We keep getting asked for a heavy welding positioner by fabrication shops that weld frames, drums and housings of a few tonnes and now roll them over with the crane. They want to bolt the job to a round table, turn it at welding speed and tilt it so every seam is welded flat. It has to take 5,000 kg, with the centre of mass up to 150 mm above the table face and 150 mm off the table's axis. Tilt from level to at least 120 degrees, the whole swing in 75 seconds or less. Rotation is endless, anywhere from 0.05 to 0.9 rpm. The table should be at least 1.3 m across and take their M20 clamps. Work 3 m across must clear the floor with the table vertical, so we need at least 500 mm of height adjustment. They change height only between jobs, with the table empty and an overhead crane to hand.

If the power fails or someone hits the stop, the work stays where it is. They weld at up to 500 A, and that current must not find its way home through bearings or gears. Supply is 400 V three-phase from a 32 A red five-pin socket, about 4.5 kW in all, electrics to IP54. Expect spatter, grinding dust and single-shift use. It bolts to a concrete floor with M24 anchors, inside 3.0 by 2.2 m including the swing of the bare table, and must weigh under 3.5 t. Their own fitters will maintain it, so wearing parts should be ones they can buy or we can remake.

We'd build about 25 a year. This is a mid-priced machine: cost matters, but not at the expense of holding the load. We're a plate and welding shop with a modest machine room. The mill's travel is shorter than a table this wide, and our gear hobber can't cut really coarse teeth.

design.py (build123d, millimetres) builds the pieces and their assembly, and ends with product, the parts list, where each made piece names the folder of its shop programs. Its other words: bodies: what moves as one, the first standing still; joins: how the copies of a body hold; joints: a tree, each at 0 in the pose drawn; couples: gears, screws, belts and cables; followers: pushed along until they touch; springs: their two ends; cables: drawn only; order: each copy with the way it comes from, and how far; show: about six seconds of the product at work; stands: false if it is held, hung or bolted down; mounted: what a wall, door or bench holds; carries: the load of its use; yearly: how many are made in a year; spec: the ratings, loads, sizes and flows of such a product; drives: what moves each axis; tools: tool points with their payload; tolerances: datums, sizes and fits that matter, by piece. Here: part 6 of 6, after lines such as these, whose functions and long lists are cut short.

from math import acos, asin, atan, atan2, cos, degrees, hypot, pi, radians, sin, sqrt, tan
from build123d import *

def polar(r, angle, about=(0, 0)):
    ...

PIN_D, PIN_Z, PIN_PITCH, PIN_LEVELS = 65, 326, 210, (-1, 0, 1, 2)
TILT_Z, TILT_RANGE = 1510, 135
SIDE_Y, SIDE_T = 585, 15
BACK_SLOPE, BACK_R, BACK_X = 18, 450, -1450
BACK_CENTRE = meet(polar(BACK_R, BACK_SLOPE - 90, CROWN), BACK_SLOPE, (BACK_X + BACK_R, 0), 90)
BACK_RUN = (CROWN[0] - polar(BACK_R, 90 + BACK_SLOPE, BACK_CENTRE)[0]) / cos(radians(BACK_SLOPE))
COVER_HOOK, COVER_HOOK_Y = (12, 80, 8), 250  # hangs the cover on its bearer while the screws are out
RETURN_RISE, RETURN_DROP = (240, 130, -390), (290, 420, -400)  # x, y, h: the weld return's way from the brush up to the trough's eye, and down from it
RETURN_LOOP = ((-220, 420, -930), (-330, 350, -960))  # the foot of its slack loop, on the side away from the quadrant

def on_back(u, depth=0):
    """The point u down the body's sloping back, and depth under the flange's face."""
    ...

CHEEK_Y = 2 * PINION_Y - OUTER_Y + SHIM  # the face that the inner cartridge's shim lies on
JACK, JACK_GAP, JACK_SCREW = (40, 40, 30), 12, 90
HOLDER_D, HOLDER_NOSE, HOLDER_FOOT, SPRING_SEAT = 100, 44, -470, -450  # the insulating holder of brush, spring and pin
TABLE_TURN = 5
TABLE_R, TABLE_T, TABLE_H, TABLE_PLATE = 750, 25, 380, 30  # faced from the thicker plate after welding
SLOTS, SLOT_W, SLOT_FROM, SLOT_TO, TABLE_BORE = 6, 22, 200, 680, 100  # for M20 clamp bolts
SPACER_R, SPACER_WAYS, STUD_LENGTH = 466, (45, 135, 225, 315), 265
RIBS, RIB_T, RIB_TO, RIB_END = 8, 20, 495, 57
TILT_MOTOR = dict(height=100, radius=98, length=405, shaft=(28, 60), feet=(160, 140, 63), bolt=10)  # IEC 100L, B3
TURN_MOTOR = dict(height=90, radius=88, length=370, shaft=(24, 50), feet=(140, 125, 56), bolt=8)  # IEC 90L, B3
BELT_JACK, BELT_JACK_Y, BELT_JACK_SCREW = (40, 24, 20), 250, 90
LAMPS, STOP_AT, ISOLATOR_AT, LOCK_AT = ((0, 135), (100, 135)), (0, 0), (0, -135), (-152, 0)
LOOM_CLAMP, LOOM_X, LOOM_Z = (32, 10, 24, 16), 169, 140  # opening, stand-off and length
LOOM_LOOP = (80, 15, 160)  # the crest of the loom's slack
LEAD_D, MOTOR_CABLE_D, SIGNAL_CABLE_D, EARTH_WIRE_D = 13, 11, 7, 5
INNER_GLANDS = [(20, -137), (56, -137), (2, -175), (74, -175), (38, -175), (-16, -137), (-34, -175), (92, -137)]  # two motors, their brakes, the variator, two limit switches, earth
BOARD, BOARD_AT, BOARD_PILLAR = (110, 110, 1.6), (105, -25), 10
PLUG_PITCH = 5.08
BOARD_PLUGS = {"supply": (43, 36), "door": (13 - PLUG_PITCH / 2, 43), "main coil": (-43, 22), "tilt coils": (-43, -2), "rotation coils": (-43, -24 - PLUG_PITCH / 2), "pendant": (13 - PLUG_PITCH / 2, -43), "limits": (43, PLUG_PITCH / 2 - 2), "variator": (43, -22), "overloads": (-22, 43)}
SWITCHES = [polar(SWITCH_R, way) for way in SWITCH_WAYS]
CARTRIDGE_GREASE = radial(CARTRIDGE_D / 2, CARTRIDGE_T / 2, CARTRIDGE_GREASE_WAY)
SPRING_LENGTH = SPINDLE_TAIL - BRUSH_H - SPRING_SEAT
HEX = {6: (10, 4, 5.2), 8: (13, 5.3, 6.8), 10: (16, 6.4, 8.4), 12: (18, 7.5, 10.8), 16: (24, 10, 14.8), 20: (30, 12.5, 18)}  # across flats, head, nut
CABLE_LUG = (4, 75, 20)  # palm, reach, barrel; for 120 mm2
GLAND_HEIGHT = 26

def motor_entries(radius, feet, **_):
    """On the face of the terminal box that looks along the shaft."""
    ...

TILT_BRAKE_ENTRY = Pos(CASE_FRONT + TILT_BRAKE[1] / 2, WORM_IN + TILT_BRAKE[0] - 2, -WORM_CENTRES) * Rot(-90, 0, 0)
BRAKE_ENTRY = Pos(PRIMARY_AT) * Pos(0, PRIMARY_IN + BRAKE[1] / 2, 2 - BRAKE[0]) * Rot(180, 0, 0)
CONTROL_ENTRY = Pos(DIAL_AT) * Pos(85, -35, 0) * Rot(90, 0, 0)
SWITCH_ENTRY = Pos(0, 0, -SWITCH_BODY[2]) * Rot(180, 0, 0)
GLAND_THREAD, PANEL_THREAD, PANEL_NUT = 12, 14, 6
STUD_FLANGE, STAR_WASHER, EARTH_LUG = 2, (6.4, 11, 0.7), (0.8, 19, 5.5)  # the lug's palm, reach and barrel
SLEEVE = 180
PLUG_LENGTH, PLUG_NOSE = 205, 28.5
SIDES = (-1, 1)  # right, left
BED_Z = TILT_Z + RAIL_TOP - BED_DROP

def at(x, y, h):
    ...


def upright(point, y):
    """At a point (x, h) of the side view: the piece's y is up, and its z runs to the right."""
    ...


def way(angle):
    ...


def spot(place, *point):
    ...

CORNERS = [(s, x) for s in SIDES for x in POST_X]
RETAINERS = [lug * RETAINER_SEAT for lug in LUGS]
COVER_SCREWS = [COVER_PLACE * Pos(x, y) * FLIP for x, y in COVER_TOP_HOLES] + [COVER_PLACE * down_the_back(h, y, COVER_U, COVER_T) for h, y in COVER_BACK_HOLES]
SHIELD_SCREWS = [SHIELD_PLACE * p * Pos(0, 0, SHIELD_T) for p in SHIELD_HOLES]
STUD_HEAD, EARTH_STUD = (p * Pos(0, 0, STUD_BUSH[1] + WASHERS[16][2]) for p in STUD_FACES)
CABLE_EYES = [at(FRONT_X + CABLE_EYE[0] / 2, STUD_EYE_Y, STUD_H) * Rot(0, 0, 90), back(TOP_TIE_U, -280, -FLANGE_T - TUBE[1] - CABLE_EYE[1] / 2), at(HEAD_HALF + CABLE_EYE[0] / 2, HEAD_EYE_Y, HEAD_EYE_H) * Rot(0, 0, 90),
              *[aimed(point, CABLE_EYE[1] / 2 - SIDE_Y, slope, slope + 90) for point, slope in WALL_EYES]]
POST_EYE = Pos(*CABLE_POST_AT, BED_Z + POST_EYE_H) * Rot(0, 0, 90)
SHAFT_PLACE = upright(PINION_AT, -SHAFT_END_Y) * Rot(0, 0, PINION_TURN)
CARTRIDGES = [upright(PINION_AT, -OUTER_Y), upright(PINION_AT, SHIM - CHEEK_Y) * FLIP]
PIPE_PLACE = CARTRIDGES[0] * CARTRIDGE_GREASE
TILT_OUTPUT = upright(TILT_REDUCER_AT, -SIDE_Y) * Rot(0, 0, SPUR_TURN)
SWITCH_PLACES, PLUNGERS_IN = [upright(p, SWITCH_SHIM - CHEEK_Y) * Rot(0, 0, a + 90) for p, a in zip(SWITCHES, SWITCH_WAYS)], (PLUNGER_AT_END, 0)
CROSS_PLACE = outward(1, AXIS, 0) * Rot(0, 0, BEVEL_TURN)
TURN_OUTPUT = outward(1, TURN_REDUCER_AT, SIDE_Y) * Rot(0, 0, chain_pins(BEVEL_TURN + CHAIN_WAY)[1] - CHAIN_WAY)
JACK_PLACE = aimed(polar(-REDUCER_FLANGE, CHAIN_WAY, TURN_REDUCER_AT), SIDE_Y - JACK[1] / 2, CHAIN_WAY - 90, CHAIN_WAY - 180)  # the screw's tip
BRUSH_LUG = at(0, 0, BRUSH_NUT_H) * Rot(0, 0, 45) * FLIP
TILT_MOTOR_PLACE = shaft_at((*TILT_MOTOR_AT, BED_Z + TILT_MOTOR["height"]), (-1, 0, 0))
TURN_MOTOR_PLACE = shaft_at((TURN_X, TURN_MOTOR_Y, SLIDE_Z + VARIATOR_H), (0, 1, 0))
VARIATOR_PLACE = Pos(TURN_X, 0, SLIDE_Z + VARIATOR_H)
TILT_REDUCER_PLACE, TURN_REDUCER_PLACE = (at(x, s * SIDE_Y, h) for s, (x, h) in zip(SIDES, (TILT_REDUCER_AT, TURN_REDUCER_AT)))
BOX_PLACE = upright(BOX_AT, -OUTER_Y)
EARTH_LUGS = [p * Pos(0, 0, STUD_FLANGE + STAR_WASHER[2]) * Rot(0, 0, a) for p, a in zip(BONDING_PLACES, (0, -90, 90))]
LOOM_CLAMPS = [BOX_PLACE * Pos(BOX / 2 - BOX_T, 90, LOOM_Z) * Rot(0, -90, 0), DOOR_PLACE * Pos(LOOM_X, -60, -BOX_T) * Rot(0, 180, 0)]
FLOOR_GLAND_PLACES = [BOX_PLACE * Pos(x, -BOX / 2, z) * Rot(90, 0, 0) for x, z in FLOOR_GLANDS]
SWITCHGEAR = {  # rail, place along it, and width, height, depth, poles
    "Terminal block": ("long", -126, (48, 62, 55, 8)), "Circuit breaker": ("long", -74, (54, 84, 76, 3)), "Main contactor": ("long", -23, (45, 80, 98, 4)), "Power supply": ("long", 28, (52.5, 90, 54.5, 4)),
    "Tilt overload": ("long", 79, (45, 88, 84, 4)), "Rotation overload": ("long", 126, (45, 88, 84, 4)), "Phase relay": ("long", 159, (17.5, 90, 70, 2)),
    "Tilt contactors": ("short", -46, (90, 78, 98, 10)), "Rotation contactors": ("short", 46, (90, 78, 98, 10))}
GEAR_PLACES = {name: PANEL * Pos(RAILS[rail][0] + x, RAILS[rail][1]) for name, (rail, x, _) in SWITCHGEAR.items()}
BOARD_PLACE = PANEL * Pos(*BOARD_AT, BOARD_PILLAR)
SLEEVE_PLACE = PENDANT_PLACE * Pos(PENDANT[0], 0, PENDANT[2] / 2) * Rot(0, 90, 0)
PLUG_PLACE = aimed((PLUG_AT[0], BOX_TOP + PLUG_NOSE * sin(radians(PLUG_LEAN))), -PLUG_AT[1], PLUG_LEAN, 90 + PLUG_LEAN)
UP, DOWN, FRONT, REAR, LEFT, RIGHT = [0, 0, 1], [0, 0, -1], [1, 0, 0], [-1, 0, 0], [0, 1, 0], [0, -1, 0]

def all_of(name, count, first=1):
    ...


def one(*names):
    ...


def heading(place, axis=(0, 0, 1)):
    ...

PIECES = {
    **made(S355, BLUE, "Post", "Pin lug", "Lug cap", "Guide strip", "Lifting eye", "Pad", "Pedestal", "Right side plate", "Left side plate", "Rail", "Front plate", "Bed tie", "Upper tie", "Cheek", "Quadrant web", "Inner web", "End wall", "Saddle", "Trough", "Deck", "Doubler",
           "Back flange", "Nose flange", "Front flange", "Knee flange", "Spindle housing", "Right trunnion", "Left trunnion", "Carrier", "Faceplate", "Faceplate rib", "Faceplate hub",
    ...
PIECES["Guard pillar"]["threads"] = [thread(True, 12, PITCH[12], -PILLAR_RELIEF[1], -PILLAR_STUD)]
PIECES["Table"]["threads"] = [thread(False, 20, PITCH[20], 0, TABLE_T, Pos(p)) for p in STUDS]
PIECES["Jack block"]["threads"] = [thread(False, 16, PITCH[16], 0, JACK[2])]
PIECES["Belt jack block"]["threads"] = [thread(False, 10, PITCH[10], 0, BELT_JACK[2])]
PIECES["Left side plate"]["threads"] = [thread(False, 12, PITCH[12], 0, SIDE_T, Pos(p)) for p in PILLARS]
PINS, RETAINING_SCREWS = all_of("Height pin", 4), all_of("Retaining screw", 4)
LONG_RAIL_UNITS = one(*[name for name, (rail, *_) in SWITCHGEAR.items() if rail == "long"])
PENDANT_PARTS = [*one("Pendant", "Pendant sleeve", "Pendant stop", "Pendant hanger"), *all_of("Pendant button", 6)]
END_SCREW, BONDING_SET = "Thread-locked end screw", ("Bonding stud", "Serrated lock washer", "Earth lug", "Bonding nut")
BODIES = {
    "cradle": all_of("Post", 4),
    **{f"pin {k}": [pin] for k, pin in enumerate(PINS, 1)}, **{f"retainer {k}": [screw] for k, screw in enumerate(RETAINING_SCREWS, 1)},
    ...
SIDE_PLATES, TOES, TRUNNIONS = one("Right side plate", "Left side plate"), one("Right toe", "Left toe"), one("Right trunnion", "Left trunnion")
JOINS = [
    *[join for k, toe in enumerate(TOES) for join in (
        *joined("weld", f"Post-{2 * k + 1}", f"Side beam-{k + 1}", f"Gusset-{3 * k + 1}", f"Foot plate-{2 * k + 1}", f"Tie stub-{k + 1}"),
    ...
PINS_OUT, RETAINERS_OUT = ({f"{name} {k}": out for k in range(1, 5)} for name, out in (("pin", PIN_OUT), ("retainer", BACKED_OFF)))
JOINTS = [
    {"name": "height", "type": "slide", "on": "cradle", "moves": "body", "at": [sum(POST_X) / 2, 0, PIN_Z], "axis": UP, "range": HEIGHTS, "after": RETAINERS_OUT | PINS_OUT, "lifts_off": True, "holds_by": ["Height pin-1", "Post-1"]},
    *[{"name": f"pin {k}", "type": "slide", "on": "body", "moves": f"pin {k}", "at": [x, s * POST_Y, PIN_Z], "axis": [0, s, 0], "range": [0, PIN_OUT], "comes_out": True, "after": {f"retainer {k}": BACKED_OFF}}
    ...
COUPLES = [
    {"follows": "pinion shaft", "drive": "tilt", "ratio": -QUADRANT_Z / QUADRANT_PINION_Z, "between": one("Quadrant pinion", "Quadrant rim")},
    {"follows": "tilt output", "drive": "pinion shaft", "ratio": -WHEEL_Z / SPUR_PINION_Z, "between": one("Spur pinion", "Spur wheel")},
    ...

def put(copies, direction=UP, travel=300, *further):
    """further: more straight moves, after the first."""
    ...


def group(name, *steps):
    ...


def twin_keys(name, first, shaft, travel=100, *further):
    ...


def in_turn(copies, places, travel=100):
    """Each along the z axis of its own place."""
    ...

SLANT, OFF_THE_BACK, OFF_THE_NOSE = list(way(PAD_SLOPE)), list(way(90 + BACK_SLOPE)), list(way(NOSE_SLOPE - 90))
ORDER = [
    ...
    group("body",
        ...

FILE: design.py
          put(all_of("Rail", 2)), put(["Pin lug-1", "Pin lug-3"], REAR), put(["Pin lug-2", "Pin lug-4"], FRONT), put([*all_of("Lug sleeve", 2), "Rail plate-1"], RIGHT), put([*all_of("Lug sleeve", 4, 3), "Rail plate-2"], LEFT),
          put(all_of("Lug cap", 4)), put(all_of("Lug lip", 4)), put(all_of("Guide strip", 4)), put(all_of("Guide liner", 8), DOWN), put("Sill-1", DOWN), put(all_of("Bed tie", 3)), put("Bed-1"), put(one("Belt jack block", "Cable post")),
          put("Grommet-7", LEFT, 20, [0, 0, 300]), put(SIDE_PLATES),
          put("Jack block-1", RIGHT, 100, [1200, 0, 0]), *[put(f"{name}-3", LEFT, 100, [-1200, 0, 0]) for name in BONDING_SET],
          put("Upper tie-1", FRONT, 700), put("Cheek-1", UP, 1000), put("Upper tie-2", way(180 + BACK_SLOPE), 1000), put(all_of("Back flange", 2), [-1, 0, 1], 600), put("Cover bearer-1", OFF_THE_BACK),

          put(all_of("Cable eye", 6, 4), LEFT, 100, [-1200, 0, 0]), *[put(f"Grommet-{k}", heading(eye, (1, 0, 0)), 20, [0, 100, 0], [-1200, 0, 0]) for k, eye in enumerate(CABLE_EYES[3:], 4)],
          put("Cable eye-2", DOWN, 100, [-1200, 0, 0]), put("Grommet-2", heading(CABLE_EYES[1], (1, 0, 0)), 1200), put("Nose flange-1", OFF_THE_NOSE, 600), put("Front flange-1", FRONT, 700), put("Knee flange-1", FRONT, 700), put(all_of("Pad", 2), SLANT),
          put("Front plate-1", FRONT, 700), put("Cable eye-1", FRONT, 700), put("Grommet-1", LEFT, 20, [700, 0, 0]), put(all_of("Lifting eye", 2), OFF_THE_BACK),
          *[step for k in (2, 1) for step in (put(f"Shackle bow-{k}", OFF_THE_BACK), put(f"Shackle pin-{k}", RIGHT, 200, [0, 0, 400]))],
          *[put(copy, REAR, 1200) for copy in one("Stud bush", "Earth washer", "Earth stud")], put("Stud bush-2", FRONT, 700), put("Earth washer-2", FRONT, 700), put("Earth nut-1", FRONT, 700), put("Cable lug-1", FRONT, 700), put("Earth nut-2", FRONT, 700),

          group("tilt reducer", put(one("Tilt reducer", "Tilt worm", "Tilt output shaft")), put("Small key-2", UP, 400), put("Worm pulley-1", REAR), put("Hub set screw-2", UP, 400)),
          put("@tilt reducer", LEFT, 420, [-1000, 0, 0]), put(all_of("Reducer washer", 6), RIGHT), put(all_of("Reducer bolt", 6), RIGHT),
          group("rotation reducer", put(one("Rotation reducer", "Rotation input shaft", "Rotation worm shaft", "Rotation output shaft")), put("Small key-4", UP, 400), put("Worm pulley-2", RIGHT), put("Hub set screw-4", UP, 400)),
          put("@rotation reducer", RIGHT, 250, [-1200, 0, 0]), put(all_of("Reducer washer", 12, 7), LEFT), put(all_of("Reducer bolt", 12, 7), LEFT),
          *[put(copy, heading(JACK_PLACE), JACK_SCREW + 5, [0, -100, 0], [1200, 0, 0]) for copy in one("Jack nut", "Jack screw")],
          group("tilt motor", put(one("Tilt motor", "Tilt motor rotor")), put("Small key-1"), put("Motor pulley-1", REAR), put("Hub set screw-1")),
          put("@tilt motor", UP, 5, [-1200, 0, 0]), put(all_of("Foot washer", 4), DOWN), put(all_of("Foot bolt", 4), DOWN, 400),
          *[put([f"Foot nut-{k}", f"Foot nut-{k + 2}"], UP, 21, [0, 70 * s, 0], [0, 0, 300], [-1200, 0, 0]) for k, s in zip((1, 2), SIDES)],
          group("rotation drive", put("Slide plate-1"), put(all_of("Motor packer", 2)),  # lined up and bolted on the bench
                group("variator", put(one("Variator", "Variator pump", "Variator output", "Variator dial")), put(["Small key-3", "Small key-6"]), put("Variator pulley-1", LEFT), put("Coupling-1", RIGHT)), put("@variator"),
                group("rotation motor", put(one("Rotation motor", "Rotation motor rotor")), put("Small key-5")), put("@rotation motor", RIGHT), put(["Hub set screw-3", *all_of("Hub set screw", 6, 5)]),
                *[put([f"{name}-{k}", f"{name}-{k + 2}"], UP, lift, [200 * s, 0, 0]) for name, lift in (("Slide washer", 1), ("Slide bolt", 30.5), ("Packer washer", 1), ("Packer bolt", 25.5)) for k, s in enumerate(SIDES, 1)]),
          put("@rotation drive", UP, 1200), put(all_of("Slide washer", 8, 5), UP, 1200), put(all_of("Slide bolt", 8, 5), UP, 1200),
          *[put(copy, FRONT, BELT_JACK_SCREW + 5, [0, 0, 1200]) for copy in one("Belt jack nut", "Belt jack screw")],
          {"put": [*all_of("Tilt belt", 2), *all_of("Rotation belt", 2)], "in_place": "wound"},  # endless belts, looped on while the drives stand forward in their slots

          put("Quadrant pinion-1", FRONT, 700),
          group("pinion shaft", put("Pinion shaft-1"), *twin_keys("Long key", 1, SHAFT_PLACE)), put("@pinion shaft", RIGHT, 500), put("Cartridge shim-1", LEFT),
          *[step for k, side in ((1, RIGHT), (2, LEFT)) for step in (
              group(f"cartridge {k}", put(f"Cartridge-{k}"), put(f"Shaft bush-{k}", [-v for v in side], 100)),
              put(f"@cartridge {k}", side), put(all_of("Cartridge screw", 4 * k, 4 * k - 3), side))],
          *[put(copy, heading(PIPE_PLACE), 100, [0, -200, 0]) for copy in ("Grease pipe-1", "Grease nipple-3")], put("Grease nipple-4", heading(CARTRIDGES[1] * CARTRIDGE_GREASE), 20, [0, 200, 0], [1200, 0, 0]),
          *twin_keys("Long key", 3, SHAFT_PLACE), *twin_keys("Spur key", 1, TILT_OUTPUT),
          group("spur wheel", put("Spur wheel-1"), put("Wheel hub-1", RIGHT)), put("@spur wheel", RIGHT), put("Spur pinion-1", RIGHT),
          put(["Large end plate-1", "Small end plate-1"], RIGHT), put([f"{END_SCREW}-1", f"{END_SCREW}-3"], RIGHT), put("Large end plate-2", LEFT), put(f"{END_SCREW}-2", LEFT),
          put(all_of("Switch shim", 2), LEFT), *[put([f"Limit switch-{k}", f"Switch plunger-{k}"], LEFT) for k in (1, 2)], put(all_of("Switch washer", 4), LEFT), put(all_of("Switch screw", 4), LEFT),
          put("Spatter shield-1", [1, 0, 0.1], 900), *in_turn(all_of("Shield screw", 4), SHIELD_SCREWS, 900)),
    put("@body", UP, 700), put(PINS[:2], RIGHT), put(PINS[2:], LEFT), *[put(screw, heading(place), 200, [0, 400 * s, 0]) for screw, place, (s, _) in zip(RETAINING_SCREWS, RETAINERS, CORNERS)],

    put(all_of("Pedestal key", 2), SLANT), put(all_of("Key screw", 2), SLANT), put(all_of("Pedestal shim", 2), SLANT), put("@crosshead", SLANT, 900), put(all_of("Pedestal washer", 4), SLANT), put(all_of("Pedestal bolt", 4), SLANT),
    *[put(copies, [-v for v in SLANT], 32, [0, 400 * s, 0]) for k, s in enumerate(SIDES, 1) for copies in (f"Nut strip-{k}", all_of("Pedestal nut", 2 * k, 2 * k - 1))],  # the keys place the pedestals, and the shims alone set the mesh
    put(all_of("Guard pillar", 3), LEFT), put("Chain guard back-1", LEFT), put("Thrust washer-2", LEFT), *twin_keys("Short key", 3, CROSS_PLACE), *twin_keys("Short key", 5, TURN_OUTPUT), put(one("Large sprocket", "Small sprocket"), LEFT),
    put(all_of("Small end plate", 3, 2), LEFT), put(all_of(END_SCREW, 5, 4), LEFT), {"put": one("Chain"), "in_place": "wound"},  # closed by its connecting link, and tensioned by the jack screw
    group("chain guard", put("Chain guard band-1"), put("Chain guard face-1", LEFT)), put("@chain guard", LEFT), put(all_of("Guard screw", 6, 4), LEFT),
    group("gear guard", put("Gear guard band-1"), *[put(copy, RIGHT) for copy in one("Gear guard face", "Boss ring", "Boss lid")], put(all_of("Guard tab", 3), LEFT)),
    put("@gear guard", RIGHT, 400), put(all_of("Guard screw", 3), RIGHT),

    group("faceplate", put("Carrier-1"), put("Faceplate hub-1"), put(all_of("Faceplate rib", RIBS)), put("Faceplate-1"), put(all_of("Ring dowel", 2), DOWN), put("Ring gear-1", DOWN), put(all_of("Ring bolt", 8), DOWN)),
    put("Spindle shim-1"), put("@faceplate"), put(all_of("Spindle screw", 8)), put("Trim eye-1"),
    group("table", put("Table-1"), put("Table skirt-1", DOWN), put(all_of("Table rib", SLOTS), DOWN), put(all_of("Table spacer", 4), DOWN), put(all_of("Table stud", 4), DOWN)),
    put("@table"), put(all_of("Stud washer", 4), DOWN, 130), put(all_of("Stud nut", 4), DOWN, 130),
    *[put(f"Table dowel-{k}", DOWN, 60, [*polar(900, angle + TABLE_TURN), 0]) for k, angle in enumerate(SPACER_WAYS, 1)],

    group("control box", put("Control box-1"), put(all_of("Box lug", 2), FRONT, 50), put("Keeper-1", RIGHT, 250), *[put(copy, RIGHT, 250) for copy in one(*BONDING_SET)],
          put(all_of("Gland seal", 10, 9), DOWN, 60), put(all_of("Lead gland", 2), DOWN, 60), put(all_of("Gland nut", 2), UP, 30, [0, -200, 0])),
    put("@control box", RIGHT), put(all_of("Gland seal", 8), RIGHT), put([*all_of("Motor gland", 2), *all_of("Signal gland", 6)], RIGHT), put(all_of("Spacer seal", 4), RIGHT), put(all_of("Backplate spacer", 4), RIGHT),
    group("backplate", put("Backplate-1"), put(one("Long DIN rail", "Short DIN rail"), RIGHT, 50), put(all_of("Thread-locked rail screw", 4), RIGHT, 50),
          *[put(copy, RIGHT, 120) for copy in (*LONG_RAIL_UNITS, *all_of("Reversing contactors", 2))],
          put(all_of("Board pillar", 4), RIGHT, 120), put("Interlock board-1", RIGHT, 120), put(all_of("Board screw", 4), RIGHT, 120)),
    put("@backplate", RIGHT), put(all_of("Box screw", 4), RIGHT), put("Loom clamp-1", REAR, 10, [0, -200, 0]),
    group("door", put("Door-1"), put(all_of("Door lug", 2), FRONT, 50), *[put(f"{name}-2", LEFT, 50) for name in BONDING_SET], put(["Loom clamp-2", "Door gasket-1"], LEFT, 50),
          put(all_of("Panel seal", 5), RIGHT, 50), put(all_of("Legend plate", 2), RIGHT, 50), put(one("Supply lamp", "Reset button"), RIGHT, 100),
          put(one("Stop button", "Stop mushroom"), RIGHT, 100), put(one("Lock", "Lock spindle"), RIGHT, 100), put(one("Isolator plate", "Isolator knob"), RIGHT, 100), put("Isolator-1", LEFT, 100),
          put(all_of("Panel nut", 4), LEFT, 100), *[put(copy, LEFT, 100) for copy in one("Lock cam", "Cam washer", "Cam screw")]),
    put("@door", RIGHT), put(all_of("Hinge pin", 2), UP, 30, [0, -200, 0]),
    group("rear cover", put("Rear cover-1"), put("Dial pocket-1", FRONT, 100, [0, 900, 0]), put(all_of("Cover hook", 2), FRONT, 100), put("Nameplate-1", OFF_THE_BACK, 100)),
    put("@rear cover", OFF_THE_BACK, COVER_HOOK[2] + 1, [-60, 0, 0], [-900, 0, 450]), *in_turn(all_of("Cover screw", 10), COVER_SCREWS),
    put(one("Plug", "Plug ring"), UP, 8, [0, -400, 0]), put(PENDANT_PARTS, UP, 1300),
]


def cable(d, finish, *runs):
    """Each run is a body and points on it; a point is (x, y, z), or a pair of a point and the cable's direction there."""
    return {"d": d, "finish": finish, "through": [[body, *map(list, p)] if len(p) == 2 else [body, list(p)] for body, *points in runs for p in points]}


def on_cover(u, y, lift):
    x, h = on_back(u, -lift) if u < BACK_RUN else polar(BACK_R + lift, 90 + BACK_SLOPE + degrees((u - BACK_RUN) / BACK_R), BACK_CENTRE)
    return spot(at(x, y, h))


def coil(centre, radii, first, last, lifts):
    """Spare cable on the rear cover, from one angle to another; radius and height change as it goes."""
    count = round(abs(last - first) / 40)
    share = lambda pair, k: pair[0] + (pair[1] - pair[0]) * k / count
    return [on_cover(*polar(share(radii, k), share((first, last), k), centre), share(lifts, k)) for k in range(count + 1)]


def along(place, z, sense=1):
    return spot(place, 0, 0, z), heading(place, (0, 0, sense))


def threaded(place, sense=1):
    return spot(place), heading(place, (sense, 0, 0))


def inside(x, y, z):
    return spot(BOX_PLACE, x, y, z)


def terminal(name, row, pole, leaving=False):
    """The way into one of a unit's terminals; row is +1 above the rail, and -1 below it."""
    width, height, depth, poles = SWITCHGEAR[name][2]
    place = GEAR_PLACES[name] * Pos((pole + 0.5 - poles / 2) * width / poles, row * (height / 4 + 11.25), 0.65 * depth)
    return along(place, 0, 1 if leaving else -1)


def on_board(name, leaving=False, beside=0):
    return along(BOARD_PLACE * Pos(BOARD_PLUGS[name]) * Pos(0, beside), BOARD[2] + 14, 1 if leaving else -1)


def entry(place, leaving=False):
    return along(place, GLAND_HEIGHT, 1 if leaving else -1)


def floor_gland(k):
    return [along(FLOOR_GLAND_PLACES[k], z, -1) for z in (35, -GLAND_THREAD - 5)]


def inner_gland(k):
    return [along(BOX_PLACE * Pos(INNER_GLANDS[k]), z, -1) for z in (32, -SIDE_T - 8)]


def door_loom(beside, start, *rest):
    """Hangs from clamp to clamp in a loop of 260; the open door draws it out to 210, so it stays slack and off the box's rim."""
    box, door = ((spot(place, sense * beside, 0, LOOM_CLAMP[2]), DOWN) for place, sense in zip(LOOM_CLAMPS, (1, -1)))
    return ["body", *start, box, (inside(LOOM_LOOP[0], LOOM_LOOP[1], LOOM_LOOP[2] + beside), DOWN)], ["door", door, *rest]


# Rails: 400 V, 3 phases, neutral and earth, 16 A, from the plug through isolator, circuit breaker and main contactor; 24 V DC, 2.5 A, from the 230 V power supply through the phase relay's contact and the board's fuse.
# With a phase lost or two swapped there is no 24 V, so each limit switch always lies in the coil that drives toward it.
# Tilt motor (4.8 A) and its brake: tilt overload, first reversing contactors, tilt cable. Rotation motor (3.5 A) and its brake: rotation overload, second reversing contactors, rotation cable.
# Each motor's terminal box has the rectifier, with its varistor, for its own brake and its reducer's. Its DC side runs by a brake cable through the fourth pole of either contactor,
# so the springs close both brakes 20 ms after the contactor drops, even while the load drives the motor. The coils have suppressors, not freewheel diodes, and drop in 30 ms.
# Pendant buttons, both limit switches and the variator's control: the interlock board, which feeds the five coils. Tilt runs while its button is held; each rotation contactor holds itself until the halt button is pressed.
# Both overloads' auxiliary contacts and both stop buttons lie in series in the main contactor's hold circuit, which feeds every other coil. After a trip or a stop nothing moves until reset, and then a start button, is pressed.
# Weld return, 600 A: spindle, brush, 120 mm2 lead and the stud on the front plate. Brush and stud are both insulated from the frame, so none of it passes a bearing, a bush, a gear or the earth wires.
# The lead is flexible welding cable, H01N2-D; 1,350 of it hang free between its two eyes, so it stays slack from one tilt stop to the other.
LEAD, WIRE, EARTH = "#b9bab5 plastic", "black rubber", "#7fa83a plastic"
BARREL_END, EARTH_BARREL = (Pos(reach, 0, barrel / 2) for _, reach, barrel in (CABLE_LUG, EARTH_LUG))
TILT_ENTRIES, TURN_ENTRIES = ([place * Rot(0, 0, -90) * p for p in motor_entries(**motor)] for place, motor in ((TILT_MOTOR_PLACE, TILT_MOTOR), (TURN_MOTOR_PLACE, TURN_MOTOR)))
CABLES = [
    cable(LEAD_D, LEAD, ["plug", along(PLUG_PLACE, PLUG_LENGTH)], ["body", on_cover(1075, -648, 32), on_cover(1135, -570, 14), *coil((860, -478), (258, 205), 10, 1300, (15, 30)), (-930, -712, 1215), (-860, -715, 960),
                     (-769, -715, 771), (-720, -715, 565), (-770, -715, 450), (-880, -712, 425), (-1020, -710, 440), *floor_gland(1), inside(30, -115, 125), inside(-120, 20, 150), terminal("Terminal block", -1, 2)]),
    cable(LEAD_D, LEAD, ["pendant", along(SLEEVE_PLACE, SLEEVE)], ["body", *coil((840, -500), (215, 150), -112, -1150, (62, 44)), (-1010, -738, 1215), (-911, -738, 1010), (-838, -735, 818), (-788, -735, 618), (-799, -735, 469),
                     (-886, -735, 385), (-1010, -728, 385), (-1115, -712, 440), *floor_gland(0), inside(20, -125, 95), inside(70, -75, 95), on_board("pendant")]),
    cable(MOTOR_CABLE_D, WIRE, ["body", terminal("Rotation contactors", -1, 2, True), inside(-25, -72, 118), inside(2, -112, 112), *inner_gland(0), (-1110, -450, 660), (-1108, -250, 725), ((-1108, -160, 737), LEFT), ((-1150, -118, 737), REAR), entry(TURN_ENTRIES[0])]),
    cable(MOTOR_CABLE_D, WIRE, ["body", terminal("Tilt contactors", -1, 5, True), inside(-60, -75, 142), inside(32, -95, 142), *inner_gland(1), (-1070, -440, 680), threaded(POST_EYE * Pos(0, 4)), (-1025, -190, 712), entry(TILT_ENTRIES[1])]),
    cable(SIGNAL_CABLE_D, WIRE, ["body", terminal("Rotation contactors", -1, 8, True), inside(8, -80, 165), inside(-45, -100, 162), inside(-52, -150, 140), inside(-24, -178, 95), *inner_gland(2), (-1122, -480, 615), (-1126, -270, 745),
                                 ((-1130, -160, 770), LEFT), ((-1178, -108, 760), REAR), entry(TURN_ENTRIES[1])]),
    cable(SIGNAL_CABLE_D, WIRE, ["body", terminal("Tilt contactors", -1, 8, True), inside(-68, -105, 118), inside(-20, -150, 135), inside(50, -168, 85), *inner_gland(3), (-1055, -460, 640), threaded(POST_EYE * Pos(0, -6)), (-1015, -220, 712),
                                 entry(TILT_ENTRIES[2])]),
    cable(SIGNAL_CABLE_D, WIRE, ["body", entry(TILT_ENTRIES[0], True), (-985, -130, 735), (-930, -170, 775), (-760, -290, 725), (-600, -315, 640), entry(TILT_REDUCER_PLACE * TILT_BRAKE_ENTRY)]),
    cable(SIGNAL_CABLE_D, WIRE, ["body", entry(TURN_ENTRIES[2], True), (-1225, -105, 718), (-1140, -80, 695), (-1070, -60, 620), ((-960, 80, BED_Z + 4), LEFT), ((-960, 380, BED_Z + 4), LEFT), (-1030, 530, 540),
                                 entry(TURN_REDUCER_PLACE * BRAKE_ENTRY)]),
    cable(SIGNAL_CABLE_D, WIRE, ["body", on_board("variator", True), inside(140, -95, 100), inside(70, -158, 72), *inner_gland(4), (-1092, -470, 620), (-1090, -330, 770), (-1160, -240, 815), (-1290, -150, 800), entry(VARIATOR_PLACE * CONTROL_ENTRY)]),
    *[cable(SIGNAL_CABLE_D, WIRE, ["body", on_board("limits", True, s * PLUG_PITCH), inside(125, -65, 92 + 5 * s), inside(60, -102, 62 + 5 * s), inside(-5 - 8 * s, -112 - 6 * s, 72 + 8 * s), *inner_gland(gland), (-1152 - 9 * s, -552, 645 - 15 * s),
                                   *[threaded(eye * Pos(0, 0, 4.5 * s)) for eye in CABLE_EYES[3:]], (-815, -420, 1222 + 5 * s), threaded(CABLE_EYES[1] * Pos(0, 4.5 * s), -1), spot(upright(centre, -CHEEK_Y), -30, 0, -130), entry(switch * SWITCH_ENTRY)])
      for s, gland, centre, switch in zip(SIDES, (5, 6), SWITCHES, SWITCH_PLACES)],
    cable(20, WIRE, ["brush", threaded(BRUSH_LUG * BARREL_END)], ["crosshead", spot(at(*RETURN_RISE)), threaded(CABLE_EYES[2]), spot(at(*RETURN_DROP))],
          ["body", *[spot(at(*point)) for point in RETURN_LOOP], threaded(CABLE_EYES[0], -1), threaded(EARTH_STUD * Pos(0, 0, HEX[16][2]) * Rot(0, 0, 90) * BARREL_END, -1)]),
    cable(7, WIRE, *door_loom(5, [terminal("Terminal block", 1, 2, True), (inside(-90, 174, 130), FRONT), (inside(120, 174, 130), FRONT)], inside(120, -122, 185), (inside(26, -122, 185), REAR))),
    cable(7, WIRE, *door_loom(-3, [terminal("Circuit breaker", 1, 1, True), (inside(-30, 160, 148), FRONT), (inside(115, 160, 150), FRONT)], inside(115, -108, 172), (inside(26, -135, 170), REAR))),
    cable(6, WIRE, *door_loom(-10.5, [on_board("door", True), inside(128, 55, 115), inside(150, 128, 128)], inside(100, -75, 180), inside(60, -10, 172), (inside(9.5, 0, 170), REAR))),
    cable(4, WIRE, ["door", (inside(0, 9.5, 172), UP), (inside(0, LAMPS[0][1] - 9.5, 178), UP)]),
    cable(4, WIRE, ["door", (inside(9.5, LAMPS[0][1], 178), FRONT), (inside(LAMPS[1][0] - 9.5, LAMPS[1][1], 178), FRONT)]),
    cable(EARTH_WIRE_D, EARTH, ["body", terminal("Terminal block", -1, 0, True), inside(-170, 30, 70), inside(-160, -90, 55), inside(-100, -140, 25), threaded(EARTH_LUGS[0] * EARTH_BARREL, -1)]),
    cable(SIGNAL_CABLE_D, EARTH, ["body", terminal("Terminal block", -1, 1, True), inside(-172, 20, 90), inside(-160, -90, 80), inside(-40, -156, 50), inside(50, -156, 50), inside(85, -145, 62), *inner_gland(7), inside(80, -95, -48), threaded(EARTH_LUGS[2] * EARTH_BARREL, -1)]),
    cable(EARTH_WIRE_D, EARTH, *door_loom(12.5, [terminal("Terminal block", 1, 0, True), (inside(-110, 182, 100), FRONT), (inside(140, 182, 110), FRONT)], inside(166, -98, 198), threaded(EARTH_LUGS[1] * EARTH_BARREL, -1))),
    cable(5, WIRE, ["body", terminal("Circuit breaker", -1, 0, True), inside(-65, 80, 125), terminal("Main contactor", -1, 0)]),
    cable(4, WIRE, ["body", terminal("Circuit breaker", -1, 2, True), inside(-25, 68, 140), terminal("Power supply", -1, 0)]),
    cable(4, WIRE, ["body", terminal("Terminal block", -1, 6, True), inside(-95, 62, 125), inside(-5, 58, 150), terminal("Power supply", -1, 1)]),
    *[cable(5, WIRE, ["body", terminal("Main contactor", 1, 2 + k, True), inside(30 + 25 * k, 146, 140 - 10 * k), terminal(name, 1, 1)]) for k, name in enumerate(("Tilt overload", "Rotation overload"))],
    cable(5, WIRE, ["body", terminal("Tilt overload", -1, 1, True), inside(-10, 42, 135), terminal("Tilt contactors", 1, 5)]),
    cable(5, WIRE, ["body", terminal("Rotation overload", -1, 1, True), inside(65, 38, 125), terminal("Rotation contactors", 1, 6)]),
    cable(5, WIRE, ["body", terminal("Circuit breaker", -1, 1, True), inside(-50, 56, 160), inside(110, 62, 135), terminal("Phase relay", -1, 0)]),
    cable(4, WIRE, ["body", terminal("Power supply", -1, 3, True), inside(75, 54, 115), inside(135, 54, 112), terminal("Phase relay", -1, 1)]),
    cable(4, WIRE, ["body", terminal("Phase relay", 1, 1, True), inside(160, 110, 112), inside(152, 50, 95), on_board("supply")]),
    *[cable(4, WIRE, ["body", on_board(plug, True), inside(*middle), terminal(*end)]) for plug, middle, end in (
        ("main coil", (40, 45, 110), ("Main contactor", -1, 3)), ("tilt coils", (0, -20, 145), ("Tilt contactors", 1, 9)), ("rotation coils", (52, -40, 112), ("Rotation contactors", -1, 9)),
        ("overloads", (88, 48, 100), ("Tilt overload", -1, 3)))],
    cable(4, WIRE, ["body", terminal("Tilt overload", 1, 3, True), inside(120, 156, 108), terminal("Rotation overload", 1, 3)]),
    cable(4, WIRE, ["body", terminal("Rotation overload", -1, 3, True), inside(115, 44, 92), on_board("overloads")]),
]

# Tilt: 14.8 N m x 3,819 x 0.60 (belts 0.96, worm 0.72, two meshes 0.97 each, bushes 0.92) gives 33.8 kN m. The payload, off centre, asks 29 with the table's own weight.
# Its load chart is 27 kN m about the tilt axis: 5,000 kg with its centre 550 from it, or 4,000 kg with its centre 300 above the raised table.
# Rotation: 10.1 N m x 1,364 x 0.56 (variator 0.82, belts 0.96, first box 0.95, worm 0.84, chain 0.97, bevel 0.96, rolling bearings and seals 0.96) gives 7.7 kN m; the payload asks 7.36, with the table upright.
PAYLOAD, OFF_CENTRE = 5000, 150  # kg, and how far its centre may lie from the table's axis
WEIGHT = round(9.81 * PAYLOAD)
TABLE_FACE = [0, 0, TILT_Z + TABLE_H]
product = {
    "name": "Welding positioner, 5,000 kg",
    "yearly": 25,
    "pieces": PIECES, "bodies": BODIES, "joins": JOINS, "joints": JOINTS, "couples": COUPLES, "order": ORDER, "cables": CABLES,
    "followers": [{"joint": "level plunger", "between": ["Switch plunger-1", "Striker-1"], "toward": 1}, {"joint": "end plunger", "between": ["Switch plunger-2", "Striker-2"], "toward": 1}],
    "springs": [{"copy": "Brush spring-1", "from": ["crosshead", spot(at(0, 0, SPRING_SEAT))], "to": ["brush", spot(at(0, 0, SPRING_SEAT + SPRING_LENGTH))]}],
    "drives": [{"joint": "tilt", "by": one("Tilt motor", "Tilt motor rotor"), "rated": 32000, "peak": 48000, "speed": 2.25, "brake": True},
               {"joint": "rotation", "by": one("Rotation motor", "Rotation motor rotor"), "rated": 7700, "peak": 11000, "speed": 6, "brake": True, "with": "tilt"}],
    "tools": [{"on": "Table-1", "at": TABLE_FACE, "payload_kg": PAYLOAD}],
    "carries": [{"on": ["Table-1"], "newtons": WEIGHT}],
    "stands": False, "mounted": [*all_of("Foot plate", 4), *all_of("Anchor tab", 2)],
    "show": [{"move": RETAINERS_OUT, "seconds": 0.2}, {"move": PINS_OUT, "seconds": 0.4}, {"move": {"height": PIN_PITCH}, "seconds": 0.7}, {"move": dict.fromkeys(PINS_OUT, 0), "seconds": 0.4},
             {"move": dict.fromkeys(RETAINERS_OUT, 0), "seconds": 0.2},
             {"move": {"tilt": 45, "rotation": 60}, "seconds": 1.2}, {"move": {"tilt": 90, "rotation": 180}, "seconds": 1.4}, {"move": {"rotation": 360}, "seconds": 1.6, "steady": True}, {"move": {"tilt": 0}, "seconds": 1.2}],
    "spec": {"grams": 2_700_000,
             "volts": 400, "watts": 4500, "ip": 54,  # that of the box, motors and switches; bed, shield and cover close the drive bay, the ring gear has an open pan, and the quadrant runs bare
             "loads": [{"on": "Table-1", "newtons": WEIGHT, "way": DOWN, "at": spot(at(OFF_CENTRE, 0, TABLE_H))}]},
    "tolerances": {"together": [["Carrier", "Ring gear"], ["Faceplate", "Table spacer"]]},
}
